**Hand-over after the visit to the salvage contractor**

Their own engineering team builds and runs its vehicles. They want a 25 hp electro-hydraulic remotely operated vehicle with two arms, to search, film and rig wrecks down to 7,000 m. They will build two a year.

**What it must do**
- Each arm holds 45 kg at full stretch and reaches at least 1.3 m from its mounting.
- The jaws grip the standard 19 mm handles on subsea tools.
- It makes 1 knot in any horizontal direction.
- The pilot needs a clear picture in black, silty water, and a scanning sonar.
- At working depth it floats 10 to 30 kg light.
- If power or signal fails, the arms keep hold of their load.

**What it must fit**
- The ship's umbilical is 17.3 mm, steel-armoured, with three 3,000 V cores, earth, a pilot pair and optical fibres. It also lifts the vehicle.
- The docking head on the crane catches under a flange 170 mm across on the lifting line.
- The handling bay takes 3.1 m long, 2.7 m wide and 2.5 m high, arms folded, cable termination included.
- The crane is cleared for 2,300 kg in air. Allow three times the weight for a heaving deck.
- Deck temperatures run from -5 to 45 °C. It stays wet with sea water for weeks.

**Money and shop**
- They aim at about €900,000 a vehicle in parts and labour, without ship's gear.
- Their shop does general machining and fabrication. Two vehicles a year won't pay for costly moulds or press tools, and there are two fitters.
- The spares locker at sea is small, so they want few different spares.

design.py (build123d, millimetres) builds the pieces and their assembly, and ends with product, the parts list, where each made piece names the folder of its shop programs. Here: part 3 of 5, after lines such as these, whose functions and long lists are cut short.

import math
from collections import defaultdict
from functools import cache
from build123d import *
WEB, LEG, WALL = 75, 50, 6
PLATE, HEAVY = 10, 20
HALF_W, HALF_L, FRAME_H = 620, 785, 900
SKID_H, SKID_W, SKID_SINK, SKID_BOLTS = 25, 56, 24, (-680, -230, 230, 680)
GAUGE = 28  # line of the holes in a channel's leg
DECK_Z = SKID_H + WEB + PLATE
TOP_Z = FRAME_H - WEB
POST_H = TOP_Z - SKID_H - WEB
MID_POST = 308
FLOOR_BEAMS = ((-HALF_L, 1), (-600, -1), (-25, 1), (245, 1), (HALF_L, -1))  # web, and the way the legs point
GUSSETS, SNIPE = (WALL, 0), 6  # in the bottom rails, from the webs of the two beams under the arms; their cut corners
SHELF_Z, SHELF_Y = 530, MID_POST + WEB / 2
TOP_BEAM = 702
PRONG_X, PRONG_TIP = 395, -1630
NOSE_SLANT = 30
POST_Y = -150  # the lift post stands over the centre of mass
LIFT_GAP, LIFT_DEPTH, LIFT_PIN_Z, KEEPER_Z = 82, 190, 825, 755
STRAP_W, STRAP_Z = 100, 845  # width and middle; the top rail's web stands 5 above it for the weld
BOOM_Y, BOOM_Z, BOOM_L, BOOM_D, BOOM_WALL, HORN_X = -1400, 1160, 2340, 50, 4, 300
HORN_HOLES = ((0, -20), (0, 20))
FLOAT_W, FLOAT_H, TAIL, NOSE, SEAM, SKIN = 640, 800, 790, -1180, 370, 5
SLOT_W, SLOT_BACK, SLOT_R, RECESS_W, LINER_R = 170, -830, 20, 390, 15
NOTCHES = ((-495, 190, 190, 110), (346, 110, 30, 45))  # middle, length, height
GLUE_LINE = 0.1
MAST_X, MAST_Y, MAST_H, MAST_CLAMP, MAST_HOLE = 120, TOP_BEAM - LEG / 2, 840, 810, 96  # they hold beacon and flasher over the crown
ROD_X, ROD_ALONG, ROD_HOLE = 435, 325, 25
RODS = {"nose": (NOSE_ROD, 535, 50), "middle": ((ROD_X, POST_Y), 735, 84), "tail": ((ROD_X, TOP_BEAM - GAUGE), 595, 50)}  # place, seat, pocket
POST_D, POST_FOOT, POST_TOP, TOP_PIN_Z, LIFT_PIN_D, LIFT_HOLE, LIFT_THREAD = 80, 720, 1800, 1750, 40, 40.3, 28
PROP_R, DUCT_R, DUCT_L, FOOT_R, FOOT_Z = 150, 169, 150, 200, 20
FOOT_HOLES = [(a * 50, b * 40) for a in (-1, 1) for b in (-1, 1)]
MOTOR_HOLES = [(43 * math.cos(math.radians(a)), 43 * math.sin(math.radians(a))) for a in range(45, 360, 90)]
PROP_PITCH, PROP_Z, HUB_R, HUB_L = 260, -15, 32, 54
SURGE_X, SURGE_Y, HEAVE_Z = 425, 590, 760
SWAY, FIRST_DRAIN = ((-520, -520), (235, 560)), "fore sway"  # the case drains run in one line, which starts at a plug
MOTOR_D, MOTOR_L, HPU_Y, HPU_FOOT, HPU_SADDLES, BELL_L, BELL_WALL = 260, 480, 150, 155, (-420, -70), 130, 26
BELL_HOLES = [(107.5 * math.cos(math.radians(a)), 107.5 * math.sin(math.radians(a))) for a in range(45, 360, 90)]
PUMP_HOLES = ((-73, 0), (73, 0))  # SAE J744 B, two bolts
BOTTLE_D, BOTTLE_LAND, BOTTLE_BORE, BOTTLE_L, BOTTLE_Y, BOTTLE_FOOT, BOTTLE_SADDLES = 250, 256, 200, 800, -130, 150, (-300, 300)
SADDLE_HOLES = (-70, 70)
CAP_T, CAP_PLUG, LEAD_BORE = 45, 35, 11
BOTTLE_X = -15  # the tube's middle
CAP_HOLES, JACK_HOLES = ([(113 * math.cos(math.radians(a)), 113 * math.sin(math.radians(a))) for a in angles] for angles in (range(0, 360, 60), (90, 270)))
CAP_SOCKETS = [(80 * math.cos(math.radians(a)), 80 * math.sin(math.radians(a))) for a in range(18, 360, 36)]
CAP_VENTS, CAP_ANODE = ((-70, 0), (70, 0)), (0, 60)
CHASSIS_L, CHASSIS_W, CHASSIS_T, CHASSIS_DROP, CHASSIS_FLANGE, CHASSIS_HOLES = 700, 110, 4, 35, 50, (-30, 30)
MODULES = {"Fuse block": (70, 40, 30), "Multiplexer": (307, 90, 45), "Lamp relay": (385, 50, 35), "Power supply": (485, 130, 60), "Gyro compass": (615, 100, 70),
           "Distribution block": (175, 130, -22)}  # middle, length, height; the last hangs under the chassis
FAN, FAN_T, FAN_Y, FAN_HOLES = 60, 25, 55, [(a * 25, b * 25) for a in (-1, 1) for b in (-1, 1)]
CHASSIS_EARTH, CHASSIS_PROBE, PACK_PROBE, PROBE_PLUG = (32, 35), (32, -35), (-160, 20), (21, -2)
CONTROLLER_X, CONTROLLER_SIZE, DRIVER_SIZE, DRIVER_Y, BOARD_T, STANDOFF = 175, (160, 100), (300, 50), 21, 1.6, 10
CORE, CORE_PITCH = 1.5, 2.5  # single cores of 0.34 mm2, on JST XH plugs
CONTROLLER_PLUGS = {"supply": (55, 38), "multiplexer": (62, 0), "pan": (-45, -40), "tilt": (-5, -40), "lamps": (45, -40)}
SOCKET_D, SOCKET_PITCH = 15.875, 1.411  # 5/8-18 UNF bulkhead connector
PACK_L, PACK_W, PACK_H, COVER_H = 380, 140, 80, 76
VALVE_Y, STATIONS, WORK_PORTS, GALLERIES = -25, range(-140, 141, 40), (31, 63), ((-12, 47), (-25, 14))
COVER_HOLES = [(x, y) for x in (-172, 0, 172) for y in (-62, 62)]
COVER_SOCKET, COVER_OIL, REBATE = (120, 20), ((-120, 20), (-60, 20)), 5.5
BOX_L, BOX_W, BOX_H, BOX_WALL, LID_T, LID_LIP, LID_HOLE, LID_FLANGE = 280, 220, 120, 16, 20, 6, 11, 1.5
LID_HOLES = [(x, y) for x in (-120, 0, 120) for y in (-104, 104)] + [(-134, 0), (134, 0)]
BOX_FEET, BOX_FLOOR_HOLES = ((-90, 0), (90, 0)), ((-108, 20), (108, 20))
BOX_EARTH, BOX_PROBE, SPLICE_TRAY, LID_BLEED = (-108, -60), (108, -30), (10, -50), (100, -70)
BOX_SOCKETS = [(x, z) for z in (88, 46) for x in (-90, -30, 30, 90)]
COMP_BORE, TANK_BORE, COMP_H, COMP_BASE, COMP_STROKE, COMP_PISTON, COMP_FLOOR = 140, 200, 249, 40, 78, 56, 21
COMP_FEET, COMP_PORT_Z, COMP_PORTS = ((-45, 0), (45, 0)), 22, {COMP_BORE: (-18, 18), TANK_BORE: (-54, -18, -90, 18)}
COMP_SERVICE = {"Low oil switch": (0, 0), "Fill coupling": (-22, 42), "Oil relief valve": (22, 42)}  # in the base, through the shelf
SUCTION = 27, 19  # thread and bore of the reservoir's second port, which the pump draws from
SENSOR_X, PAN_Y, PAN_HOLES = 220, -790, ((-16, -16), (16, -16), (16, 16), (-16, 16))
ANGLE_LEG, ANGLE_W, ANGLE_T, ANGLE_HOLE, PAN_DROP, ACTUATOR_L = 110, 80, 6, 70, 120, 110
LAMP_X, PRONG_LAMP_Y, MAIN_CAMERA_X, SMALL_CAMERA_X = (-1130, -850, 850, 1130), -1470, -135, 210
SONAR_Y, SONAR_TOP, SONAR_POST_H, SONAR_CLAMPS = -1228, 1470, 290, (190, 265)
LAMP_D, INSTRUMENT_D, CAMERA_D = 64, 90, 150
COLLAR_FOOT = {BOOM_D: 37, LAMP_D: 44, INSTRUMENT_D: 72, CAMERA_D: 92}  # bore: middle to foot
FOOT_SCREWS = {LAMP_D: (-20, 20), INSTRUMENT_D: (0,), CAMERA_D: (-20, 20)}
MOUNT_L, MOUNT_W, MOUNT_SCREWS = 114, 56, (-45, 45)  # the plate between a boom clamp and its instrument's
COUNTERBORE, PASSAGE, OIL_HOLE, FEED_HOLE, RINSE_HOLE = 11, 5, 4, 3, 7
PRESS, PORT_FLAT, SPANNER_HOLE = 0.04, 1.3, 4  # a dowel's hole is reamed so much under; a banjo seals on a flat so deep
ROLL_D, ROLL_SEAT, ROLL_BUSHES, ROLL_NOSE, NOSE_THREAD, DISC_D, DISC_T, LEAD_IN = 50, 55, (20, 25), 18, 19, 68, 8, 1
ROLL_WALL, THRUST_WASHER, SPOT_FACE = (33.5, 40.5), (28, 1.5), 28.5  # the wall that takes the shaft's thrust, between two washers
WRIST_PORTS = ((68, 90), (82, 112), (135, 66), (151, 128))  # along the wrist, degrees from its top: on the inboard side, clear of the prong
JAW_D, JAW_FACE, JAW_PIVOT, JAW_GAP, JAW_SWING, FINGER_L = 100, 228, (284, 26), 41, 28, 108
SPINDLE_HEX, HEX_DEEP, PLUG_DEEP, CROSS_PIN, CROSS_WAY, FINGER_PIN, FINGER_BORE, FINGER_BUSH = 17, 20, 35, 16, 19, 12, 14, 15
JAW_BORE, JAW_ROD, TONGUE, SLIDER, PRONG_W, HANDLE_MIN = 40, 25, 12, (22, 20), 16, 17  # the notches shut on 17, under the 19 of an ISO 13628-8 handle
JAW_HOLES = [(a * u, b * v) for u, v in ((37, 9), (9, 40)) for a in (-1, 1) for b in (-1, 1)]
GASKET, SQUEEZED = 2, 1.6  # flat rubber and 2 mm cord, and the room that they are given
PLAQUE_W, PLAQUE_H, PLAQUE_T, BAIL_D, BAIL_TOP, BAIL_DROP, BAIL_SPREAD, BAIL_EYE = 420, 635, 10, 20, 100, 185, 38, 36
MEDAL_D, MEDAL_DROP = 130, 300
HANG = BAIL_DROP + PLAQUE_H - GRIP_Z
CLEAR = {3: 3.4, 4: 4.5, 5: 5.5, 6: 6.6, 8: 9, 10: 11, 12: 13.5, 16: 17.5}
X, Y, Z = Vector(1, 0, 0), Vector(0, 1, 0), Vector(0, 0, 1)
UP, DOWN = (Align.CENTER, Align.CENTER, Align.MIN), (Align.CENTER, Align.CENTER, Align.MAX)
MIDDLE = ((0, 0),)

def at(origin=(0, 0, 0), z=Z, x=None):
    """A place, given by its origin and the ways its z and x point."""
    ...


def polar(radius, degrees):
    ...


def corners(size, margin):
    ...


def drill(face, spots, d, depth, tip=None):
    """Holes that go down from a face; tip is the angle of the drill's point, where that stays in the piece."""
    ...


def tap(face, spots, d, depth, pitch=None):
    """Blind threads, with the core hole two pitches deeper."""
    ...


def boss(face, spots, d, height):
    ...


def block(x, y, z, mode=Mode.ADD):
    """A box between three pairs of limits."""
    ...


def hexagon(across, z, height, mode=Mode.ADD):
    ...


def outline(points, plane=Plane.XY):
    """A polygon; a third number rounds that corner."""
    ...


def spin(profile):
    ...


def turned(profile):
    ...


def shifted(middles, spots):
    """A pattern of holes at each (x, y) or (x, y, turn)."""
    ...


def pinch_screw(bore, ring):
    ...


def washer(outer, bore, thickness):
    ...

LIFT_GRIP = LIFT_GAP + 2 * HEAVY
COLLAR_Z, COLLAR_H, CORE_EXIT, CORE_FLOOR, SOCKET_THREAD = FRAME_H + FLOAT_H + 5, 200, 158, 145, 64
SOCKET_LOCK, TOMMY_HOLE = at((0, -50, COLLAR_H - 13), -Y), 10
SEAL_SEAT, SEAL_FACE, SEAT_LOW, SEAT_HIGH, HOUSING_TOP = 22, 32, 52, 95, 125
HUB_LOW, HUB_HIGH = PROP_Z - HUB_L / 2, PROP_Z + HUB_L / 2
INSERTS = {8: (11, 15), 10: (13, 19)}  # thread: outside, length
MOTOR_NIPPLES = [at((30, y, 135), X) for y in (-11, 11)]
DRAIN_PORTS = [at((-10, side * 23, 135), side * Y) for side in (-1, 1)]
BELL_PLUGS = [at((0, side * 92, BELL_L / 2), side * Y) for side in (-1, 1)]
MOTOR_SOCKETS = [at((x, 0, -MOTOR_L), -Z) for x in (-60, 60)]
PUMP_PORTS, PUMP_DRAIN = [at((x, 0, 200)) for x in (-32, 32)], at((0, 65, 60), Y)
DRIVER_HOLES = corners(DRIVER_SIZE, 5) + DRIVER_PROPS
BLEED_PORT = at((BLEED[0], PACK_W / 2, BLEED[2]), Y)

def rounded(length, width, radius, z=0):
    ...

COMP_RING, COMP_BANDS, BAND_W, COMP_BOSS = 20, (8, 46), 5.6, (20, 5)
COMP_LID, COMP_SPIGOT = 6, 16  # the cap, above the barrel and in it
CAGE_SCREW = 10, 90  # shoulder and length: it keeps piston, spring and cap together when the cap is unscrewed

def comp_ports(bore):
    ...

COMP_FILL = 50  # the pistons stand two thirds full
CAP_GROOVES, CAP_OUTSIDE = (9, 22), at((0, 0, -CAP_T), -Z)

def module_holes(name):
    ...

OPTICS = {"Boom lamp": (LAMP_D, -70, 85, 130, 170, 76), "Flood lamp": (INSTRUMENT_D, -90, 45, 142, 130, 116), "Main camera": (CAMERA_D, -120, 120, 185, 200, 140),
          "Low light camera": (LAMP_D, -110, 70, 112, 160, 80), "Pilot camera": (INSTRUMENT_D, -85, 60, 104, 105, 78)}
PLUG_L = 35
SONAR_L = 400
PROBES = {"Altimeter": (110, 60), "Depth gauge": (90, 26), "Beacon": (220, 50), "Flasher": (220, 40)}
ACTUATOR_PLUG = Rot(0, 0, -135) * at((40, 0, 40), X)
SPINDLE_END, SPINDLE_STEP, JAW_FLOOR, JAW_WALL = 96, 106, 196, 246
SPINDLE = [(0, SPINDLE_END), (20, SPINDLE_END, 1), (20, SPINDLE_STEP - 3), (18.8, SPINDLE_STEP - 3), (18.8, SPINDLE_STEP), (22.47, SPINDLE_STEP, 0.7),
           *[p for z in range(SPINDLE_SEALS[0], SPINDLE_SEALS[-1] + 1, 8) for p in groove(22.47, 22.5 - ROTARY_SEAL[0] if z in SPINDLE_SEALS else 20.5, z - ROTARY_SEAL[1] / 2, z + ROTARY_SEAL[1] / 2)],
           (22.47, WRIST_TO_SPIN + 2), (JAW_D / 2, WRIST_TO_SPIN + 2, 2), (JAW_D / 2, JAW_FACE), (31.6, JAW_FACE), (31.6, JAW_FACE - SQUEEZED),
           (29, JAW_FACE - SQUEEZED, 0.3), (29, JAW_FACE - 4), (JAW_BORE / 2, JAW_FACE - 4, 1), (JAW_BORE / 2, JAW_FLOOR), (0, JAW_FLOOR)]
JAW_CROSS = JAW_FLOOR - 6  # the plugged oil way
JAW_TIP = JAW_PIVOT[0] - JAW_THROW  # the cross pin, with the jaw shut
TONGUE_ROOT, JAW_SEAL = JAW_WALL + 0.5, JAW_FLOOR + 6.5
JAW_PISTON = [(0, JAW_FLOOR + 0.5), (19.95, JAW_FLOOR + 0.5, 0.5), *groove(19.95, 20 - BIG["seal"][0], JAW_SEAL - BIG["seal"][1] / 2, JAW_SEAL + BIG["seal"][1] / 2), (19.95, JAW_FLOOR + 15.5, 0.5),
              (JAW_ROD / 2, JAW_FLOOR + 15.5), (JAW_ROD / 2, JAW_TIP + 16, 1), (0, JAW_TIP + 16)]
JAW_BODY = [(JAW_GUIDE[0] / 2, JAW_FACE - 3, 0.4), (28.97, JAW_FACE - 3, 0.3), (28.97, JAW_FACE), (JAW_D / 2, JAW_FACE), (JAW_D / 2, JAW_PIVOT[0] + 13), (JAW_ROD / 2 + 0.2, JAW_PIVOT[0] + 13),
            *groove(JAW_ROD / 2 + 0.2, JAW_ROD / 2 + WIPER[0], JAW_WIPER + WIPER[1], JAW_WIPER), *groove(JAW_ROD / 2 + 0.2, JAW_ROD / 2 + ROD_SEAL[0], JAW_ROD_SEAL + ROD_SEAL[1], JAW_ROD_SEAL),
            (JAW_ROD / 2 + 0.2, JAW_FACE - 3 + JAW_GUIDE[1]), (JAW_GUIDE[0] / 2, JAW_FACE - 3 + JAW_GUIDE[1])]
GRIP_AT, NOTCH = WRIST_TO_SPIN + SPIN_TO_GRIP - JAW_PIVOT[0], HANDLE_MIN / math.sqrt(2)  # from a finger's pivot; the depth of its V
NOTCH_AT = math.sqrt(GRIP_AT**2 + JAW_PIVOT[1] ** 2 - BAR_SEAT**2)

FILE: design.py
def make_wrist_motor_shaft():
    with BuildPart() as part:
        boss(at((0, 0, 70.1)), MIDDLE, 20, SPINDLE_END - 70.3)
        hexagon(SPINDLE_HEX - 0.2, SPINDLE_END - 0.2, HEX_DEEP - 1)
    return part.part


def make_jaw_spindle():
    with BuildPart() as part:
        spin(SPINDLE)
        hexagon(SPINDLE_HEX, SPINDLE_END, HEX_DEEP, Mode.SUBTRACT)
        rear, face = at((0, 0, SPINDLE_END), -Z), at((0, 0, JAW_FACE))
        drill(rear, MIDDLE, SPINDLE_HEX, HEX_DEEP + 3, tip=140)
        tap(face, JAW_HOLES, 8, 15)
        # Oil behind the piston, from the first ring groove
        drill(at((0, 0, JAW_FLOOR)), [(-12, 0)], PASSAGE, JAW_FLOOR - WRIST_PORTS[2][0] + 2)
        drill(at((-23, 0, WRIST_PORTS[2][0]), -X), MIDDLE, FEED_HOLE, 11)
        # Oil in front of it, from the second, by way of a plugged cross hole
        drill(at((0, 23, WRIST_PORTS[3][0]), Y), MIDDLE, FEED_HOLE, 23)
        drill(rear, MIDDLE, 7, JAW_CROSS - SPINDLE_END + 2, tip=140)
        drill(rear, MIDDLE, 8, PLUG_DEEP)
        drill(at((0, JAW_D / 2, JAW_CROSS), Y), MIDDLE, PASSAGE, JAW_D / 2)
        tap(at((0, JAW_D / 2, JAW_CROSS), Y), MIDDLE, 8, 11, 1)
        drill(face, [(0, 25)], OIL_HOLE, JAW_FACE - JAW_CROSS)
    return part.part


def make_jaw_piston():
    with BuildPart() as part:
        spin(JAW_PISTON)
        for side in (-1, 1):
            block((-JAW_ROD, JAW_ROD), (side * TONGUE / 2, side * JAW_ROD), (TONGUE_ROOT, JAW_TIP + 20), Mode.SUBTRACT)
        drill(at((0, TONGUE, JAW_TIP), Y), MIDDLE, CROSS_PIN - PRESS, 2 * TONGUE)
    return part.part


def make_jaw_body():
    pivot, across = JAW_PIVOT
    with BuildPart() as part:
        spin(JAW_BODY)
        block((-60, 60), (-60, 60), (JAW_WALL, pivot + 20), Mode.SUBTRACT)
        cheek = outline([(-across - 12, JAW_WALL), (across + 12, JAW_WALL), (across + 12, pivot + 12, 12), (-across - 12, pivot + 12, 12)], Plane.XZ.offset(JAW_GAP / 2))
        extrude(cheek, 11)
        extrude(cheek.moved(Pos(0, JAW_GAP, 0)), -11)
        drill(at((0, 0, JAW_WALL)), JAW_HOLES, CLEAR[8], JAW_WALL - JAW_FACE)
        side = at((0, -40, 0), -Y)
        drill(side, [(-across, pivot), (across, pivot)], FINGER_PIN - PRESS, 80)
        drill(side, [(0, JAW_TIP)], CROSS_WAY, 80)
    return part.part


TAIL_T, TAIL_L, SLOT_FLOOR, SLIDER_BORE = JAW_GAP / 2 - TONGUE / 2 - 1, 35, 15, CROSS_PIN + 0.05


def make_finger():
    """About its pivot: X ahead, Y outward, the pin along Z. Its forked tail lies on one side of the piston's tongue.

    A V grips handles of 17 to 30; a second, wider one with a hooked tip holds pipe.
    """
    face, half, slot = 0.05 - JAW_PIVOT[1], JAW_GAP / 2 - 0.5, SLIDER[0] / 2 + 0.05
    apex = NOTCH - JAW_PIVOT[1]
    with BuildPart() as part:
        Cylinder(12, 2 * half)
        grip = [(38, face), (NOTCH_AT + face - apex, face), (NOTCH_AT, apex, 3.5), (NOTCH_AT + 8, apex - 8), (88, face + 13, 6), (101, face), (FINGER_L, face)]
        extrude(outline([polar(11.9, -60), (10, -8, 7), (29, -8, 7), *grip, (FINGER_L, -6, 6), (60, 12, 40), (0, 12)]), half, both=True)
        side = Plane.XY.offset(half - TAIL_T).rotated((0, 0, -JAW_SWING / 2))
        wide, tip = slot + PRONG_W, slot + PRONG_W / 2
        fork = shifted([(0, 0, -JAW_SWING / 2)], [(-8, 8), (-wide, -8), (-wide, -SLOT_FLOOR - 4), (-tip, -TAIL_L), (tip, -TAIL_L)])
        extrude(outline([*fork, (21, face, 6), (40, face), (40, 0)], Plane.XY.offset(half - TAIL_T)), TAIL_T)
        extrude(outline([(-slot, -50), (slot, -50), (slot, -SLOT_FLOOR, 3.5), (-slot, -SLOT_FLOOR, 3.5)], side), TAIL_T, mode=Mode.SUBTRACT)
        Hole(FINGER_BORE / 2)
    return part.part


def make_slider():
    """It spreads the cross pin's 8 kN over the flank of a finger's slot."""
    with BuildPart() as part:
        extrude(rounded(*SLIDER, 3.5), TAIL_T)
        Hole(SLIDER_BORE / 2)
    return part.part


# ---------------------------------------------------------------- cargo: a memorial plaque on two stays, hung from a grab bar along X


def make_grab_bar():
    return make_dowel(BAIL_D, BAIL_TOP)


def make_plaque_stay():
    end, start = at((BAIL_TOP / 2, 0, 0), X), 14
    across, down = polar(1, BAIL_SPREAD - 90)
    with BuildPart() as part:
        boss(end * Pos(0, 0, -BAIL_D), MIDDLE, BAIL_EYE, BAIL_D)
        boss(at(((BAIL_TOP - BAIL_D) / 2, -start, 0), (across, down, 0)), MIDDLE, BAIL_D, (start - BAIL_DROP) / down + 30)
        drill(end * Pos(0, 0, 10), MIDDLE, BAIL_D - PRESS, BAIL_D + 20)
    return part.part


def make_plaque():
    with BuildPart() as part:
        extrude(outline([(a * PLAQUE_W / 2, b, 4) for a, b in ((-1, 0), (1, 0), (1, -PLAQUE_H), (-1, -PLAQUE_H))]), PLAQUE_T)
    return part.part


def make_medallion():
    return turned([(0, 0), (MEDAL_D / 2, 0), (MEDAL_D / 2, 6), (MEDAL_D / 2 - 15, 10), (20, 10), (16, 18), (0, 18)])


# ---------------------------------------------------------------- standard parts

HEADS = {3: (5.5, 2.5), 4: (7, 3), 6: (10, 5), 8: (13, 6), 10: (16, 8)}  # ISO 4762: head, key
NUTS = {10: (16, 8.4, 11.4), 12: (18, 10.8, 14.4), 16: (24, 14.8, 19.6)}  # across flats, thread, overall
HEX_HEADS = {10: 6.4, 12: 7.5, 16: 10}
RINGS = {"6205": (25, 52, 15)}


def make_cap_screw(d, length):
    with BuildPart() as part:
        spin([(0, -length), (d / 2, -length, 0.1 * d), (d / 2, 0), (HEADS[d][0] / 2, 0), (HEADS[d][0] / 2, d, 0.08 * d), (0, d)])
        hexagon(HEADS[d][1], d, -0.55 * d, Mode.SUBTRACT)
    return part.part


def make_countersunk_screw(d, length):
    with BuildPart() as part:
        spin([(0, -length), (d / 2, -length, 1), (d / 2, -0.62 * d), (1.12 * d, 0), (0, 0)])
        hexagon(6, 0, -4.4, Mode.SUBTRACT)
    return part.part


def make_bolt(d, length):
    with BuildPart() as part:
        spin([(0, -length), (d / 2, -length, 0.6), (d / 2, 0), (0, 0)])
        hexagon(NUTS[d][0], 0, HEX_HEADS[d])
    return part.part


def make_lock_nut(d):
    across, thread, overall = NUTS[d]
    with BuildPart() as part:
        hexagon(across, 0, thread)
        Cone(0.47 * across, 0.4 * across, overall, align=UP)
        Hole(d / 2)
    return part.part


def make_threaded_rod(d, length):
    return turned([(0, -length), (d / 2, -length, 0.6), (d / 2, 0), (0, 0)])


def make_dowel(d, length):
    return turned([(0, 0), (d / 2, 0, 0.5), (d / 2, length, 0.5), (0, length)])


def make_o_ring(bore, cord):
    with BuildPart() as part:
        Torus((bore + cord) / 2, cord / 2)
    return part.part


def make_bearing_ring(size, outer):
    bore, outside, width = RINGS[size]
    race = bore + 0.32 * (outside - bore)
    return washer(outside, race + 0.1, width) if outer else washer(race, bore, width)


def make_flanged_bush(bore, seat, length):
    return turned([(bore / 2, -length), (seat / 2, -length, 0.4), (seat / 2, 0), (seat / 2 + 4, 0), (seat / 2 + 4, 1.9), (bore / 2, 1.9, 0.4)])


def make_bush(bore, seat, length, play=0):
    return turned([((bore + play) / 2, 0, 0.3), (seat / 2, 0, 0.4), (seat / 2, length, 0.4), ((bore + play) / 2, length, 0.3)])


def make_lip_seal(rod, depth, width):
    """A U-cup in a groove round a rod; its lips look along +Z, and are drawn into rod and groove."""
    inner, outer, lip = rod / 2, rod / 2 + depth, width - 0.4
    return turned([(inner + 0.1, 0), (outer - 0.1, 0), (outer + 0.3, lip), (outer - 0.9, lip), (inner + depth / 2, lip / 2), (inner + 0.9, lip), (inner - 0.3, lip)])


def make_ring_seal(bore, depth, width):
    """A seal that works both ways, between a bore and the floor of its groove; it is drawn into both."""
    inner, outer, proud, half = bore / 2, bore / 2 + depth, round(0.07 * depth, 1), width / 2 - 0.15
    return turned([(inner - proud, -half / 3), (inner + depth / 3, -half), (outer - depth / 3, -half), (outer + proud, -half / 3),
                   (outer + proud, half / 3), (outer - depth / 3, half), (inner + depth / 3, half), (inner - proud, half / 3)])


def make_guide_band(bore):
    return washer(bore - 0.1, bore - 3.1, BAND_W)


def make_pull_dowel(d, length):
    with BuildPart() as part:
        spin([(0, 0), (d / 2 - 0.015, 0, 1), (d / 2 - 0.015, length, 1), (0, length)])
        drill(at((0, 0, length)), MIDDLE, 8, 14)
    return part.part


def make_shoulder_screw(shoulder, length, thread, head):
    """M8, from under its head."""
    with BuildPart() as part:
        spin([(0, -length - thread), (4, -length - thread, 0.6), (4, -length), (shoulder / 2 - 0.01, -length), (shoulder / 2 - 0.01, 0), (head / 2, 0), (head / 2, 7, 0.6), (0, 7)])
        hexagon(5, 7, -4, Mode.SUBTRACT)
    return part.part


def make_seal_seat():
    return washer(40.3, 26, SEAL_FACE - SEAL_SEAT)


def make_seal_head():
    """Its bellows grips the shaft, and its spring stands on the bearing's inner ring."""
    long = SEAT_LOW - SEAL_FACE
    return turned([(13.5, 0), (16.5, 0), (16.5, 3), (19.5, 3), (19.5, long - 3), (16.3, long - 3), (16.3, long), (12.4, long), (12.4, 6), (13.5, 6)])


def make_insert(d):
    outside, length = INSERTS[d]
    return turned([(d / 2, -length), (outside / 2, -length, 0.8), (outside / 2, 0), (d / 2, 0)])


def make_washer_m16():
    return washer(30, 17, 3)


def make_bonded_seal():
    return washer(14, 9.3, 1)


def make_thrust_washer():
    return washer(THRUST_WASHER[0], ROLL_NOSE + 0.2, THRUST_WASHER[1])


def make_thrust_disc():
    return washer(25, 10.5, 4)


def make_pin_washer():
    return washer(37, 13, 3)


def make_spindle_nut():
    return turned([(20, 1), (29, 1), (29, 10), (20, 10)])


def make_lid_sleeve():
    return turned([(3.2, -LID_T), (4.5, -LID_T, 0.3), (4.5, 0), (7.5, 0), (7.5, LID_FLANGE), (3.2, LID_FLANGE)])


def make_boom_plug():
    bore = BOOM_D / 2 - BOOM_WALL + 0.02
    return turned([(4, -15), (bore, -15, 1), (bore, 0), (BOOM_D / 2, 0), (BOOM_D / 2, 4, 2), (4, 4)])


def make_leak_probe():
    return turned([(0, 0), (6, 0), (6, PROBE_H, 1), (0, PROBE_H)])


def make_earth_stud():
    return fitting(8, 9, 13, 8, STUD_L, 0)


def make_standoff():
    with BuildPart() as part:
        hexagon(5.5, 0, STANDOFF)
        boss(at(z=-Z), MIDDLE, 3, 5)
        drill(at((0, 0, STANDOFF)), MIDDLE, 3, 7)
    return part.part


def fitting(thread, deep, across, tail, length, bore):
    with BuildPart() as part:
        spin([(0, -deep), (thread / 2, -deep, 0.7), (thread / 2, 0), (tail / 2, 0), (tail / 2, length, 1), (0, length)])
        hexagon(across, 0, 7)
        if bore:
            Hole(bore / 2)
    return part.part


NIPPLE_L, SOCKET_L, BANJO_H, BANJO_L, STUD_L, PROBE_H, BLEED_PLUG_L = 30, 45, 8, 24, 16, 6, 18


def make_hose_nipple():
    return fitting(12, 9, 17, 14, NIPPLE_L, 5)


def make_main_nipple():
    return fitting(18, 11, 22, 21, NIPPLE_L, 11)


def make_suction_nipple():
    return fitting(SUCTION[0], 13, 32, 28, NIPPLE_L, SUCTION[1])


def make_port_plug():
    return fitting(12, 9, 17, 14, 8.5, 0)


def make_bleed_plug():
    return fitting(12, BLEED_PLUG_L, 17, 14, 8.5, 0)


def make_main_plug():
    return fitting(18, 11, 22, 21, 8.5, 0)


def make_fill_coupling():
    return fitting(18, 11, 22, 19, 38, 0)


def make_oil_relief_valve():
    return fitting(18, 11, 22, 20, 32, 0)


def make_low_oil_switch():
    return fitting(18, 11, 22, 21, SOCKET_L, 0)


def make_bottle_relief_valve():
    return fitting(SOCKET_D, 11, 22, 20, 24, 0)


def make_bulkhead_connector():
    return fitting(SOCKET_D, 11, 22, 21, SOCKET_L, 0)


def make_power_penetrator():
    return make_bulkhead_connector()


def make_fibre_penetrator():
    return make_bulkhead_connector()


def make_hybrid_penetrator():
    return make_bulkhead_connector()


def make_oil_nipple():
    return fitting(SOCKET_D, 11, 22, 16, SOCKET_L, 6)


def make_blanking_plug():
    return fitting(SOCKET_D, 11, 22, 21, 8.5, 0)


def make_banjo():
    """Its hose leaves along +X."""
    with BuildPart() as part:
        spin([(0, -5.5), (5, -5.5, 0.5), (5, 0), (7.5, 0), (7.5, 14), (0, 14)])
        hexagon(13, 14, 4)
        boss(at((0, 0, BANJO_H), X), MIDDLE, 10, BANJO_L)
    return part.part


# ---------------------------------------------------------------- putting it together

VEHICLE = Pos(0, 0, HANG)
AT, BODIES, PORTS, STANDARD = defaultdict(list), defaultdict(list, frame=[]), {}, {}
JOINS, JOINTS, LOOPS, STOPS, SPRINGS, DRIVES, TOOLS, ORDER = [], [], [], [], [], [], [], []
STAINLESS = {"material": "stainless steel 316", "finish": "stainless steel"}


def point(place):
    return [round(v, 3) for v in place.position]


def heading(place, way=Z):
    return [round(v, 6) for v in (place * Pos(way)).position - place.position]


def standard(name, bought, **more):
    STANDARD[name] = {"bought": bought, **(more or STAINLESS)}
    return name


def o_ring(bore, cord, hard):
    """Hard where the pump's pressure presses it against a gap."""
    return standard(f"O-ring {bore}x{cord}", f"ORING {bore}x{cord}", material="rubber NBR 90 Shore A" if hard else "rubber NBR", finish="black rubber")


def dowel(d, length):
    return standard(f"Dowel {d}x{length}", f"ISO2338 {d}x{length}")


def lock_nut(d):
    return standard(f"Lock nut M{d}", f"ISO7040 M{d}")


def bolt(d, length):
    return standard(f"Bolt M{d}x{length}", f"ISO4017 M{d}x{length}")


def on(face, spots):
    return [face * Pos(u, v) for u, v in spots]


def joint(name, kind, parent, child, place, **more):
    JOINTS.append({"name": name, "type": kind, "on": parent, "moves": child, "at": point(place), "axis": heading(place), **more})


def drive(name, fixed, moving, rated, peak, speed, brake=False):
    # No joint has a brake as such: the valve's pilot-operated checks or the actuator's worm hold it
    DRIVES.append({"joint": name, "by": [fixed, moving], "rated": rated, "peak": peak, "speed": speed, "brake": brake})


class Bench:
    """Pieces that are put together in order, in a frame of their own."""

    def __init__(self, name, frame, body="frame", travel=250):
        self.name, self.frame, self.body, self.travel, self.steps = name, frame, body, travel, []

    def place(self, piece, place, body=None):
        AT[piece].append(self.frame * place)
        copy = f"{piece}-{len(AT[piece])}"
        BODIES[body or self.body].append(copy)
        return copy

    def step(self, copies, place, way, travel):
        """They come along a way of that place; a list of moves is a path."""
        if not self.steps:
            self.steps.append({"put": copies})
        elif isinstance(way, list):
            self.steps.append({"put": copies, "path": [heading(self.frame * place, move) for move in way]})
        else:
            self.steps.append({"put": copies, "from": heading(self.frame * place, way), "travel": travel or self.travel})

    def put(self, piece, place=Location(), way=Z, travel=None, body=None, **joins):
        copy = self.place(piece, place, body)
        self.step([copy], place, way, travel)
        JOINS.extend([copy, other, kind] for kind, others in joins.items() for other in ([others] if isinstance(others, str) else others))
        return copy

    def several(self, piece, places, way=Z, travel=None, body=None):
        copies = [self.place(piece, place, body) for place in places]
        self.step(copies, places[0], way, travel)
        return copies

    def screws(self, d, length, face, spots=MIDDLE, travel=None, body=None):
        name = standard(f"Cap screw M{d}x{length}", f"ISO4762 M{d}x{length}")
        return self.several(name, on(face, spots), travel if isinstance(travel, list) else Z, travel or length + 15, body)

    def unit(self, pieces, place=Location(), way=Z, travel=None):
        """The parts of one bought unit, each with its body."""
        copies = [self.place(piece, place, body) for piece, body in pieces]
        self.step(copies, place, way, travel)
        return copies

    def bearing(self, size, place, inner, outer, way=Z, travel=None):
        rings = [standard(f"Bearing {size} {ring} ring", f"BEARING {size}", material="bearing steel 100Cr6", finish="steel") for ring in ("inner", "outer")]
        return self.unit(zip(rings, (inner, outer)), place, way, travel)

    def seal(self, piece, place, body=None):
        """It is stretched or folded into its groove."""
        copy = self.place(piece, place, body)
        self.steps.append({"put": [copy], "in_place": "opened"})
        return copy

    def ring(self, bore, cord, place, body=None, hard=False):
        return self.seal(o_ring(bore, cord, hard), place, body)

    def port(self, name, place, body=None):
        """Where a hose or cable leaves, along z."""
        PORTS[name] = (body or self.body, self.frame * place)

    def fit(self, piece, place, name=None, travel=70, body=None):
        """A hose end or connector, screwed into its port."""
        tip = at((BANJO_L, 0, BANJO_H), X) if piece == "Banjo" else Pos(0, 0, NIPPLE_L if piece in ("Hose nipple", "Main nipple", "Suction nipple") else SOCKET_L)
        if name:
            self.port(name, place * tip, body)
            self.port(name + " inside", place * at((0, 0, -11), -Z), body)
        return self.put(piece, place, travel=travel, body=body)

    def add(self, other, way=Z, travel=None):
        """Brings in what was built on another bench, along a way of that bench."""
        ORDER.append({"group": other.name, "steps": other.steps})
        self.step(["@" + other.name], self.frame.inverse() * other.frame, way, travel)

    def aside(self, name, place=Location(), body=None, travel=None):
        return Bench(name, self.frame * place, body or self.body, travel or self.travel)


def weld_frame(b):
    def level(piece, x, y, z, legs, along, way, **joins):
        place = at((x, y, z + WEB / 2), legs, along)
        return b.put(piece, place, Vector(heading(place.inverse(), way)), **joins)

    rails = [level("Bottom rail", side * HALF_W, 0, SKID_H, -side * X, side * Y, Z) for side in (1, -1)]
    gussets = {y: [b.put("Rail gusset", at((side * (HALF_W - WALL), y + legs * inset, SKID_H + WEB / 2), legs * Y, -side * X), X, weld=rail) for side, rail in zip((1, -1), rails)]
               for (y, legs), inset in zip(FLOOR_BEAMS, GUSSETS)}
    beams = [level("Cross beam", 0, y, SKID_H, legs * Y, X, Z, weld=rails + gussets.get(y, [])) for y, legs in FLOOR_BEAMS]
    b.put("Deck", Pos(0, 0, DECK_Z - PLATE), weld=beams)
    posts = {(side, y): b.put("Post", at((side * HALF_W, y, TOP_Z - POST_H / 2), -side * X, Z), X, weld=rail)
             for side, rail in zip((1, -1), rails) for y in (WEB / 2 - HALF_L, -MID_POST, MID_POST, HALF_L - WEB / 2)}
    beams = [level("Shelf beam", 0, end * SHELF_Y, SHELF_Z - PLATE - WEB, -end * Y, -end * X, Z, weld=[posts[side, end * MID_POST] for side in (1, -1)]) for end in (-1, 1)]
    b.put("Shelf", Pos(0, 0, SHELF_Z - PLATE), weld=beams)
    port = level("Top rail", HALF_W, 0, TOP_Z, -X, Y, Z, weld=[post for (side, _), post in posts.items() if side > 0])
    lifts = [b.put("Lift beam", at((0, POST_Y + end * LIFT_GAP / 2, LIFT_PIN_Z), end * Y, -end * X), end * X, weld=port) for end in (-1, 1)]
    starboard = level("Top rail", -HALF_W, 0, TOP_Z, X, -Y, -X, weld=[post for (side, _), post in posts.items() if side < 0] + lifts)
    rails = {1: port, -1: starboard}
    for side, rail in rails.items():
        b.put("Rail strap", at((side * HALF_W, 0, STRAP_Z), side * X), weld=[rail, posts[side, -MID_POST], posts[side, MID_POST]])
    front = level("Cross beam", 0, -TOP_BEAM, TOP_Z, Y, X, Z, weld=[port, starboard])
    rear = level("Rear beam", 0, TOP_BEAM, TOP_Z, -Y, X, Z, weld=[port, starboard])
    for end, beam in ((-1, front), (1, rear)):
        pad = b.put("Thruster pad", at((0, end * (TOP_BEAM - LEG), HEAVE_Z), -end * Y, end * X), Y, weld=beam)
        for side in (1, -1):
            flip = side * end
            b.put("Hanger plate", at((0, 0, TOP_Z - PLATE * (flip > 0)), flip * Z, side * X), -flip * Z, 150, weld=[beam, rails[side], pad])
    prongs = {}
    for side in (1, -1):
        b.put("Rod pad", Pos(side * ROD_X, POST_Y, FRAME_H - PLATE), weld=lifts)
        b.put("Lashing lug", at((side * (HALF_W - 16) - HEAVY / 2, NOTCHES[0][0], FRAME_H), X), Y, weld=rails[side])
        b.put("Mast", at((side * MAST_X, TOP_BEAM, FRAME_H + MAST_H / 2), -Y, Z), X, weld=rear)
        # The two prongs, and the two nose rails, are one piece turned over
        prongs[side] = level("Prong", side * PRONG_X, (PRONG_TIP - TOP_BEAM) / 2, TOP_Z, -side * X, -Y, Z, weld=front)
        slant = Vector(-side * math.sin(math.radians(NOSE_SLANT)), -math.cos(math.radians(NOSE_SLANT)))
        level("Nose rail", side * HALF_W, -HALF_L, TOP_Z, Vector(side * slant.Y, -side * slant.X), slant, Z, weld=[rails[side], prongs[side]])
    beams = [level("Nose beam", 0, y, TOP_Z, legs * Y, X, Z, weld=prongs.values()) for y, legs in ((NOSE, 1), (SLOT_BACK - 10, -1))]
    deck = b.put("Nose deck", Pos(0, 0, FRAME_H), weld=beams)
    b.put("Pan pad", Pos(0, PAN_Y, TOP_Z - PLATE), -Z, 150, weld=[front, beams[1]])
    b.put("Sonar post", at((0, SONAR_Y + COLLAR_FOOT[INSTRUMENT_D], FRAME_H + PLATE + SONAR_POST_H / 2), Y, Z), X, weld=deck)


def fit_skids(b):
    for side in (1, -1):
        place = at((side * (HALF_W - GAUGE), 0, 0), Z, Y)
        b.put("Skid", place, -Z)
        spots = [(x, 0) for x in SKID_BOLTS]
        b.several(lock_nut(10), on(place * Pos(0, 0, SKID_H + WALL), spots), [10 * Z, side * 60 * Y])
        b.several(standard("Countersunk screw M10x45", "ISO10642 M10x45"), on(place * at((0, 0, 0.8), -Z), spots), travel=60)


def pin_through(b, place):
    b.put("Lift pin", place, travel=150)
    far = place * at((0, 0, -LIFT_GRIP), -Z)
    b.put("Rod washer", far, travel=60)
    b.put(bolt(16, 30), far * Pos(0, 0, 6), travel=60)


def fit_lift_post(b):
    b.put("Lift post", Pos(0, POST_Y, POST_FOOT))
    pin_through(b, at((0, POST_Y - LIFT_GRIP / 2, LIFT_PIN_Z), -Y))
    b.put(bolt(16, 150), at((0, POST_Y - LIFT_GRIP / 2, KEEPER_Z), -Y), travel=160)
    b.put(lock_nut(16), at((0, POST_Y + LIFT_GRIP / 2, KEEPER_Z), Y), travel=60)

def fit_lift_head(b):
    collar = Pos(0, POST_Y, COLLAR_Z)
    b.put("Latch collar", collar)
    pin_through(b, at((0, POST_Y - LIFT_GRIP / 2, TOP_PIN_Z), -Y))
    b.fit("Main nipple", collar * at((0, 50, CORE_EXIT), Y), "umbilical core")
    socket = b.put("Armour socket", collar * Pos(0, 0, COLLAR_H))
    b.put(standard("Set screw M8x16", "ISO4026 M8x16"), collar * SOCKET_LOCK * Pos(0, 0, -2), travel=40)
    b.put("Bend limiter", collar * Pos(0, 0, COLLAR_H + 80), glue=socket)
    # The armour's wires are splayed and potted in the socket's cone
    b.port("umbilical", collar * Pos(0, 0, COLLAR_H + 20))


def thruster(b, name, place, hand, way, plate=PLATE, screw_way=45):
    t = b.aside(name + " thruster", place * Pos(0, 0, -FOOT_Z))
    spins = name + " propeller"
    line = t.aside(name + " shaft line", body=spins)
    shaft = line.put("Thruster shaft")
    rings = [line.bearing("6205", Pos(0, 0, z), spins, "frame", way) for z, way in ((SEAT_LOW, -Z), (SEAT_HIGH, Z))]
    line.put("Seal head", Pos(0, 0, SEAL_FACE), -Z, press=shaft)
    duct = t.put("Duct")
    for d, face, spots in ((8, Pos(0, 0, DUCT_L / 2), MOTOR_HOLES), (10, at((FOOT_R, 0, FOOT_Z), X), FOOT_HOLES)):
        # The inserts are melted in
        JOINS.extend([insert, duct, "press"] for insert in t.several(f"Insert M{d}", on(face, spots), travel=40))
    housing = t.put("Thruster housing")
    t.put("Seal seat", Pos(0, 0, SEAL_SEAT), press=housing)
    t.add(line)
    JOINS.extend(j for inner, outer in rings for j in ([inner, shaft, "press"], [outer, housing, "press"]))
    m = t.aside(name + " motor", Pos(0, 0, HOUSING_TOP))
    case, output = m.unit([("Thruster motor", "frame"), ("Thruster motor shaft", spins)])
    m.ring(49, 2, Pos(0, 0, -6))
    t.add(m)
    t.screws(8, 80, Pos(0, 0, HOUSING_TOP + 14), MOTOR_HOLES, 160)
    t.put("Propeller key", way=Y, travel=60, body=spins)
    t.put(hand + " propeller", Pos(0, 0, PROP_Z), -Z, body=spins)
    t.put(standard("Washer M16", "ISO7089 M16"), at((0, 0, HUB_LOW), -Z), body=spins)
    t.put(lock_nut(16), at((0, 0, HUB_LOW - 3), -Z), body=spins)
    for line, nipple in zip("AB", MOTOR_NIPPLES):
        t.port(f"{name} {line}", Pos(0, 0, HOUSING_TOP) * nipple * Pos(0, 0, 24))
    for k, port in enumerate(DRAIN_PORTS, 1):
        first = (name, k) == (FIRST_DRAIN, 1)
        t.fit("Port plug" if first else "Hose nipple", Pos(0, 0, HOUSING_TOP) * port, not first and f"{name} drain {k}")
    b.add(t, way)
    b.screws(10, 30, place * at((FOOT_R + plate, 0, 0), X), FOOT_HOLES, screw_way)
    joint(name, "hinge", "frame", spins, t.frame)
    drive(name, case, output, 41, 50, 8400)


def clamp(b, piece, place, bore, ring, held, way=Z, travel=None):
    """Slides a collar on and pinches it."""
    copy = b.put(piece, place * Pos(0, 0, -HEAVY / 2), way, travel, clamp=held)
    b.screws(6, 30, place * Pos(0, 0, -HEAVY / 2) * pinch_screw(bore, ring))
    return copy


def saddle_down(b, places, foot):
    for place in places:
        b.screws(10, 30, place * at((0, -foot - PLATE, 0), -Y), [(u, 0) for u in SADDLE_HOLES], 120)


def power_unit(b):
    place = at((0, HPU_Y, DECK_Z + HPU_FOOT), X)
    h = b.aside("power unit", place, travel=300)
    motor, rotor = h.unit([("Main motor", "frame"), ("Main rotor", "pump shaft")])
    saddles = [Pos(0, 0, x) for x in HPU_SADDLES]
    for spot, way in zip(saddles, (-Z, Z)):
        clamp(h, "Motor saddle", spot, MOTOR_D, 16, motor, way)
    h.put("Coupling", body="pump shaft")
    h.ring(180, 2, Pos(0, 0, SQUEEZED / 2))
    h.put("Bell housing")
    h.ring(102, 2, Pos(0, 0, BELL_L - SQUEEZED / 2))
    for plug in BELL_PLUGS:
        h.fit("Port plug", plug)
    h.several(bolt(12, 40), on(Pos(0, 0, 18), BELL_HOLES))
    h.unit([("Pump", "frame"), ("Pump shaft", "pump shaft")], Pos(0, 0, BELL_L))
    h.several(bolt(12, 30), on(Pos(0, 0, BELL_L + 14), PUMP_HOLES))
    for name, spot in zip(("motor power", "motor oil", "pump out", "pump in", "pump drain"), MOTOR_SOCKETS + [Pos(0, 0, BELL_L) * p for p in (*PUMP_PORTS, PUMP_DRAIN)]):
        h.port(name, spot * Pos(0, 0, 35))
    b.add(h, [5 * Y, -30 * X, 1200 * Z])
    saddle_down(b, [place * spot for spot in saddles], HPU_FOOT)
    joint("pump", "hinge", "frame", "pump shaft", h.frame)
    drive("pump", motor, rotor, 102, 230, 10500)


def board_on(b, piece, spots, place):
    b.several("Standoff", on(place, spots), travel=100)
    b.put(piece, place * Pos(0, 0, STANDOFF), travel=100)
    b.screws(3, 6, place * Pos(0, 0, STANDOFF + BOARD_T), spots, 100)


SOCKETS = {None: "Blanking plug", "oil": "Oil nipple", "fibre": "Fibre penetrator", "umbilical": "Hybrid penetrator"} | dict.fromkeys(("motor", "transformer", "3000 V"), "Power penetrator")
BOTTLE_LINES = ("fibre", "120 V", "thruster pack", "port pack", "starboard pack", "port box", "starboard box", "altimeter", "depth gauge", "alarms")


def anode(b, place):
    b.put("Anode", place, travel=100)
    b.screws(10, 25, place * Pos(0, 0, 15), travel=100)


def bottle(b):
    place = at((BOTTLE_X + BOTTLE_L / 2, BOTTLE_Y, DECK_Z + BOTTLE_FOOT), -X, -Y)
    e, rack = b.aside("bottle", place), b.aside("rack", place)

    def seal(bench, end):
        for z in CAP_GROOVES:
            bench.ring(194, 5, end * Pos(0, 0, z + 3.3))

    rack.put("Connector cap")
    seal(rack, Location())
    tray = at((0, -CHASSIS_DROP, CAP_PLUG), Y, Z)
    chassis = rack.put("Chassis", tray, X)
    rack.screws(6, 12, Pos(0, 0, CAP_PLUG + CHASSIS_T), [(u, 0) for u in CHASSIS_HOLES])
    rack.put("Chassis disc", Pos(0, 0, CAP_PLUG + CHASSIS_L))
    rack.screws(6, 16, Pos(0, 0, CAP_PLUG + CHASSIS_L + PLATE), [(u, 0) for u in CHASSIS_HOLES])
    # The fan drives the bottle's air along the rack and back along the cold wall
    fan = at((0, FAN_Y, CAP_PLUG + CHASSIS_L), -Z)
    rack.put("Fan", fan, travel=60)
    rack.screws(4, 35, fan * Pos(0, 0, FAN_T), FAN_HOLES)
    for pole, side in (("plus", -1), ("minus", 1)):
        rack.port("fan " + pole, fan * at((FAN / 2, 0, FAN_T / 2 + side * CORE_PITCH / 2), X))
    floor = tray * Pos(0, 0, CHASSIS_T)
    rack.port("chassis", floor)
    rack.put("Earth stud", tray * at((*CHASSIS_EARTH, 0), -Z), travel=100)
    rack.put("Leak probe", floor * Pos(*CHASSIS_PROBE), travel=100, glue=chassis)
    for name, (middle, length, height) in MODULES.items():
        seat, back, way = (floor, tray, 1) if height > 0 else (tray, floor, -1)
        rack.put(name, seat, way * Z)
        rack.screws(6, 12, back * at(z=-way * Z), [(u, -way * v) for u, v in module_holes(name)])
        rows = (-1, 1) if length < 90 else (-1.3, 0, 1.3)
        for k, terminal in enumerate(on(seat * at((middle, 0, height), way * Z), [(u * length / 4, v) for u in rows for v in (-30, -10, 10, 30)]), 1):
            rack.port(f"{name.lower()} {k}", terminal)
    middle, length, height = MODULES["Distribution block"]
    rack.port("0 V bar", tray * at((middle, 0, height), -Z) * Pos(length / 2 - 10, 20))
    board_on(rack, "Controller board", corners(CONTROLLER_SIZE, 5), floor * Pos(CONTROLLER_X, 0, 0))
    for name, (x, y) in CONTROLLER_PLUGS.items():
        rack.port("controller " + name, floor * Pos(CONTROLLER_X + x, y, STANDOFF + BOARD_T))
    for line, socket in zip(BOTTLE_LINES, on(CAP_OUTSIDE, CAP_SOCKETS)):
        rack.fit(SOCKETS.get(line, "Bulkhead connector"), socket, "bottle " + line)
    tube = e.put("Bottle tube")
    saddles = [at((0, 0, BOTTLE_L / 2 - x)) for x in BOTTLE_SADDLES]
    for spot, way in zip(saddles, (Z, -Z)):
        clamp(e, "Bottle saddle", spot, BOTTLE_D, 16, tube, way)
    e.add(rack, -Z, 800)
    far = at((0, 0, BOTTLE_L), -Z)
    cap = b.aside("blind cap", place * far)
    cap.put("Blind cap")
    seal(cap, Location())
    # The plug is taken out to test the seals under vacuum, and before the bottle is opened
    for piece, spot in zip(("Bottle relief valve", "Blanking plug"), on(CAP_OUTSIDE, CAP_VENTS)):
        cap.fit(piece, spot)
    anode(cap, CAP_OUTSIDE * Pos(*CAP_ANODE))
    e.add(cap, -Z)
    for end in (Location(), far):
        e.screws(8, 60, end * CAP_OUTSIDE, CAP_HOLES)
    b.add(e, [5 * Y, 1100 * X])
    saddle_down(b, [place * spot for spot in saddles], BOTTLE_FOOT)


STANDING = ("thruster pack",)  # the arms' packs hang


def valve_pack(b, name, place, valve, lines, fed, way):
    """Eight stations; lines names what each one works, and fed is the end that the oil comes to."""
    v = b.aside(name, place, travel=120)
    top = Pos(0, 0, PACK_H)
    manifold = v.put("Manifold")
    # Water sinks in oil: the leak probe sits on whatever is the floor
    if name in STANDING:
        v.put("Leak probe", top * Pos(*PACK_PROBE), glue=manifold)
    v.fit("Port plug", BLEED_PORT)
    v.several(valve, on(top, [(x, VALVE_Y) for x in STATIONS]))
    board_on(v, "Valve driver board", DRIVER_HOLES, top * Pos(0, DRIVER_Y, 0))
    v.put("Cover gasket", top * Pos(0, 0, (SQUEEZED - GASKET) / 2))
    if name in STANDING:
        v.put("Valve cover", top)
    else:
        c = v.aside(name + " cover", top)
        c.put("Leak probe", at((*PACK_PROBE, COVER_H - PLATE), -Z), glue=c.put("Valve cover"))
        v.add(c)
    v.screws(6, 20, top * Pos(0, 0, PLATE), COVER_HOLES, 100)
    v.fit("Bulkhead connector", top * Pos(*COVER_SOCKET, COVER_H), name)
    for k, spot in enumerate(COVER_OIL, 1):
        last = (name, k) == ("port pack", 2)  # the end of the compensating line
        v.fit("Blanking plug" if last else "Oil nipple", top * Pos(*spot, COVER_H), not last and f"{name} oil {k}")
    v.port(name + " top", top)
    for x, line in zip(STATIONS, lines):
        for side, z in zip("AB", WORK_PORTS):
            v.fit("Hose nipple" if line else "Port plug", at((x, -PACK_W / 2, z), -Y), line and f"valve {line} {side}")
    for end in (-1, 1):
        for side, (y, z) in zip("PT", GALLERIES):
            v.fit("Main nipple" if end == fed else "Main plug", at((end * PACK_L / 2, y, z), end * X), end == fed and f"{name} {side}")
    b.add(v, way)
    b.screws(10, 25, place * at((0, 0, -PLATE), -Z), [(v, u) for u, v in FOOT_HOLES])


def oil_box(b, name, place, inside, way):
    o = b.aside(name, place, travel=150)
    box = o.put("Oil box")
    o.put("Leak probe", Pos(*BOX_PROBE, 20), glue=box)
    if "umbilical" in BOX_LINES[name]:
        o.put("Splice tray", Pos(*SPLICE_TRAY, 20), glue=box)
    o.port(name, Location())
    o.put(inside, Pos(0, 0, 20))
    o.screws(8, 16, Pos(0, 0, 26), BOX_FLOOR_HOLES, 120)
    o.put("Earth stud", Pos(*BOX_EARTH, 20))
    for line, socket in zip(BOX_LINES[name], on(at((0, -BOX_W / 2, 0), -Y), BOX_SOCKETS)):
        o.fit(SOCKETS.get(line, "Bulkhead connector"), socket, line and f"{name} {line}")
    o.put("Lid gasket", Pos(0, 0, BOX_H - (SQUEEZED + GASKET) / 2))
    o.put("Box lid", Pos(0, 0, BOX_H))
    lid = Pos(0, 0, BOX_H + LID_T)
    o.several("Lid sleeve", on(lid, LID_HOLES), travel=40)
    o.screws(6, 35, lid * Pos(0, 0, LID_FLANGE), LID_HOLES)
    o.fit("Bleed plug", lid * Pos(*LID_BLEED))
    b.add(o, way)
    b.screws(8, 20, place * at((0, 0, -PLATE), -Z), BOX_FEET)


def compensator(b, name, kind, bore, spot, way):
    """A spring on a piston holds the oil a little over the sea's pressure."""
    place = Pos(*spot[:2], SHELF_Z) * Rot(0, 0, spot[2])
    c, moves = b.aside(name, place), name + " piston"
    piston = Pos(0, 0, COMP_BASE + COMP_FILL)
    body = c.put(kind + " body")
    p = c.aside(moves, piston, moves)
    ram = p.put(kind + " piston")
    p.ring(bore - 9, 5, Pos(0, 0, COMP_RING))
    for z in COMP_BANDS:
        p.seal(f"Guide band {bore}", Pos(0, 0, z + 0.1))
    c.add(p)
    coil = c.put(kind + " spring", piston * Pos(0, 0, COMP_FLOOR))
    cap = c.put(kind + " cap", Pos(0, 0, COMP_H))
    c.put("Cage screw", piston * Pos(0, 0, COMP_FLOOR + CAGE_SCREW[1]), body=moves)
    for k, port in enumerate(comp_ports(bore), 1):
        c.fit("Suction nipple" if (bore, k) == (TANK_BORE, 2) else "Main nipple", port, f"{name} {k}")
    b.add(c, [3 * Z, Vector(heading(place.inverse(), way)), 600 * Z])
    b.screws(8, 25, place * at((0, 0, -PLATE), -Z), COMP_FEET)
    for piece, spot in COMP_SERVICE.items():
        b.fit(piece, place * at((*spot, 0), -Z), "switch" in piece and name + " switch")
    joint(name, "slide", "frame", moves, c.frame * piston, range=[-COMP_FILL, COMP_STROKE - COMP_FILL], holds_by="load")
    STOPS.extend({"joint": name, "at": end - COMP_FILL, "between": [ram, stop]} for end, stop in ((0, body), (COMP_STROKE, cap)))
    SPRINGS.append({"copy": coil, "from": [moves, point(c.frame * piston * Pos(0, 0, COMP_FLOOR))], "to": ["frame", point(c.frame * Pos(0, 0, COMP_H - COMP_SPIGOT))]})


def instrument(b, name, piece, collar, bore, foot, wall=WALL, travel=100, lens=True, body=None):
    """An instrument in its clamp, which is screwed to a wall; foot has its z toward the instrument, and its x along it."""
    place = foot * at((0, 0, COLLAR_FOOT[bore]), X, Y)
    i = b.aside(name, place, body)
    case = i.unit([(piece, None)] + [(piece + " lens", None)] * lens)[0]
    clamp(i, collar, Location(), bore, 9, case, -Z)
    i.port(name, at((0, 0, (OPTICS[piece][1] if lens else -PROBES[piece][0] / 2) - PLUG_L), -Z))
    b.add(i, Y, 100)
    b.screws(8, 16, foot * at((0, 0, -wall), -Z), [(0, v) for v in FOOT_SCREWS[bore]], body=body, travel=travel)


def pan_and_tilt(b):
    top = at((0, PAN_Y, TOP_Z - PLATE), -Z)
    p = b.aside("pan and tilt", top, travel=150)
    pan = p.unit([("Camera actuator", "frame"), ("Camera actuator output", "pan")])
    angle = Pos(-ANGLE_HOLE, 0, ACTUATOR_L)
    p.put("Pan angle", angle, body="pan")
    p.screws(6, 16, Pos(0, 0, ACTUATOR_L + ANGLE_T), PAN_HOLES, 120, "pan")
    side = angle * at((ANGLE_T, 0, ANGLE_HOLE + PAN_DROP), X)
    tilt = p.unit([("Camera actuator", "pan"), ("Camera actuator output", "tilt")], side)
    p.screws(6, 16, side * at((0, 0, -ANGLE_T), -Z), PAN_HOLES, body="pan")
    cradle = side * at((0, ANGLE_HOLE, ACTUATOR_L + ANGLE_T), -Z, -Y)
    c = p.aside("camera cradle", cradle, "tilt")
    c.put("Camera angle")
    instrument(c, "pilot camera", "Pilot camera", "Instrument clamp", INSTRUMENT_D, at((0, 0, ANGLE_HOLE), -X, -Y), wall=ANGLE_T, body="tilt")
    p.add(c, -Z)
    p.screws(6, 16, side * Pos(0, 0, ACTUATOR_L + ANGLE_T), PAN_HOLES, body="tilt")
    p.port("pan", ACTUATOR_PLUG * Pos(0, 0, 24))
    p.port("tilt", side * ACTUATOR_PLUG * Pos(0, 0, 24), "pan")
    b.add(p, [10 * Z, 900 * Y])
    b.screws(6, 20, top * at((0, 0, -PLATE), -Z), PAN_HOLES, 100)
    joint("pan", "hinge", "frame", "pan", p.frame, range=[-150, 150])
    joint("tilt", "hinge", "pan", "tilt", p.frame * side, range=[-90, 90])
    drive("pan", *pan, 30, 40, 15, True)
    drive("tilt", *tilt, 30, 40, 15, True)


def fit_float(b):
    f = b.aside("float", Pos(0, 0, FRAME_H), travel=900)
    core = f.put("Float core")
    crown = f.put("Float crown", glue=core)
    for side in ("Port", "Starboard"):
        f.put(side + " skirt", way=-Z, glue=[core, crown])
    f.put("Recess liner", way=-Z, glue=core)
    for side in (1, -1):
        f.put("Recess roof", at((0, 0, SEAM - GLUE_LINE - SKIN * (side > 0)), side * Z, side * X), -side * Z, glue=core)
    slant = Vector(math.sin(math.radians(NOSE_SLANT)), math.cos(math.radians(NOSE_SLANT)))
    ways = {"nose": [(150 * slant.X, 150 * slant.Y), (-60, 0)], "middle": [(-150, 0)], "tail": [(0, -60)]}  # out of the channel
    seats = []
    for side in (1, -1):
        for name, ((x, y), seat, _) in RODS.items():
            wall, length = PLATE if name == "middle" else WALL, seat + 65
            top, foot = Pos(side * x, y, FRAME_H + seat), at((side * x, y, FRAME_H - wall), -Z)
            b.put(standard(f"Tie rod M16x{length}", f"ROD M16x{length}"), top * Pos(0, 0, 30), travel=100)
            b.put(lock_nut(16), foot, [35 * Z] + [Vector(side * u, -v) for u, v in ways[name]])
            seats.append(("Float washer" if name == "middle" else "Rod washer", top))
    b.add(f, travel=1100)
    for piece, top in seats:
        b.put(piece, top, travel=350)
        b.put(lock_nut(16), top * Pos(0, 0, 6), travel=350)


def boom_mount(b, boom, name, piece, collar, bore, x, up):
    """Two clamps foot to foot, each screwed twice to a plate between them."""
    flange = at((x, BOOM_Y, BOOM_Z + up * COLLAR_FOOT[BOOM_D]), up * Z, -Y)
    collar_place = flange * at((0, 0, -COLLAR_FOOT[BOOM_D]), Y, X)
    way = Vector(heading(collar_place.inverse(), math.copysign(1, x) * X))
    clamp(b, "Boom clamp", collar_place, BOOM_D, 9, boom, way, BOOM_L / 2 - abs(x) + 30)
    seat = at((0, 0, PLATE + COLLAR_FOOT[bore]), X, Y)
    i = b.aside(name, flange * seat)
    case = i.unit([(piece, None), (piece + " lens", None)])[0]
    clamp(i, collar, Location(), bore, 9, case, -Z)
    i.put("Mount plate", seat.inverse(), -Z, 50)
    i.screws(8, 20, seat.inverse() * at(z=-Z), [(0, v) for v in FOOT_SCREWS[bore]])
    i.port(name, at((0, 0, OPTICS[piece][1] - PLUG_L), -Z))
    b.add(i, [20 * Y, 400 * Z])
    b.screws(8, 20, flange * at((0, 0, -PLATE), -Z), [(u, 0) for u in MOUNT_SCREWS])


def fit_boom(b):
    m = b.aside("boom")
    boom = m.put("Boom", Pos(0, BOOM_Y, BOOM_Z))
    boom_mount(m, boom, "main camera", "Main camera", "Camera clamp", CAMERA_D, MAIN_CAMERA_X, -1)
    boom_mount(m, boom, "low light camera", "Low light camera", "Lamp clamp", LAMP_D, SMALL_CAMERA_X, -1)
    for side in (-1, 1):
        clamp(m, "Boom horn", at((side * HORN_X, BOOM_Y, BOOM_Z), X), BOOM_D, 12, boom, side * Z, BOOM_L / 2)
    for x in sorted(LAMP_X, key=abs):
        boom_mount(m, boom, f"lamp {LAMP_X.index(x) + 1}", "Boom lamp", "Lamp clamp", LAMP_D, x, 1)
    for side in (-1, 1):
        m.put("Boom plug", at((side * BOOM_L / 2, BOOM_Y, BOOM_Z), side * X), travel=40, press=boom)
    b.add(m, [-5 * Y, 900 * Z])
    for side in (-1, 1):
        for spot in HORN_HOLES:
            b.screws(10, 25, at((side * HORN_X, NOSE + WALL, TOP_Z + WEB / 2), Y), [spot], [70 * Z, -side * 150 * X])


def fit_sonar(b):
    s = b.aside("sonar", Pos(0, SONAR_Y, SONAR_TOP))
    sonar = s.put("Sonar")
    heights = [FRAME_H + PLATE + h for h in reversed(SONAR_CLAMPS)]
    for z in heights:
        clamp(s, "Instrument clamp", Pos(0, 0, z - SONAR_TOP) * Rot(0, 0, 180), INSTRUMENT_D, 9, sonar, -Z)
    s.port("sonar", at((0, 0, -SONAR_L - PLUG_L), -Z))
    b.add(s, -Y)
    for z in heights:
        b.screws(8, 16, at((0, SONAR_Y + COLLAR_FOOT[INSTRUMENT_D] + WALL, z), Y), travel=70)
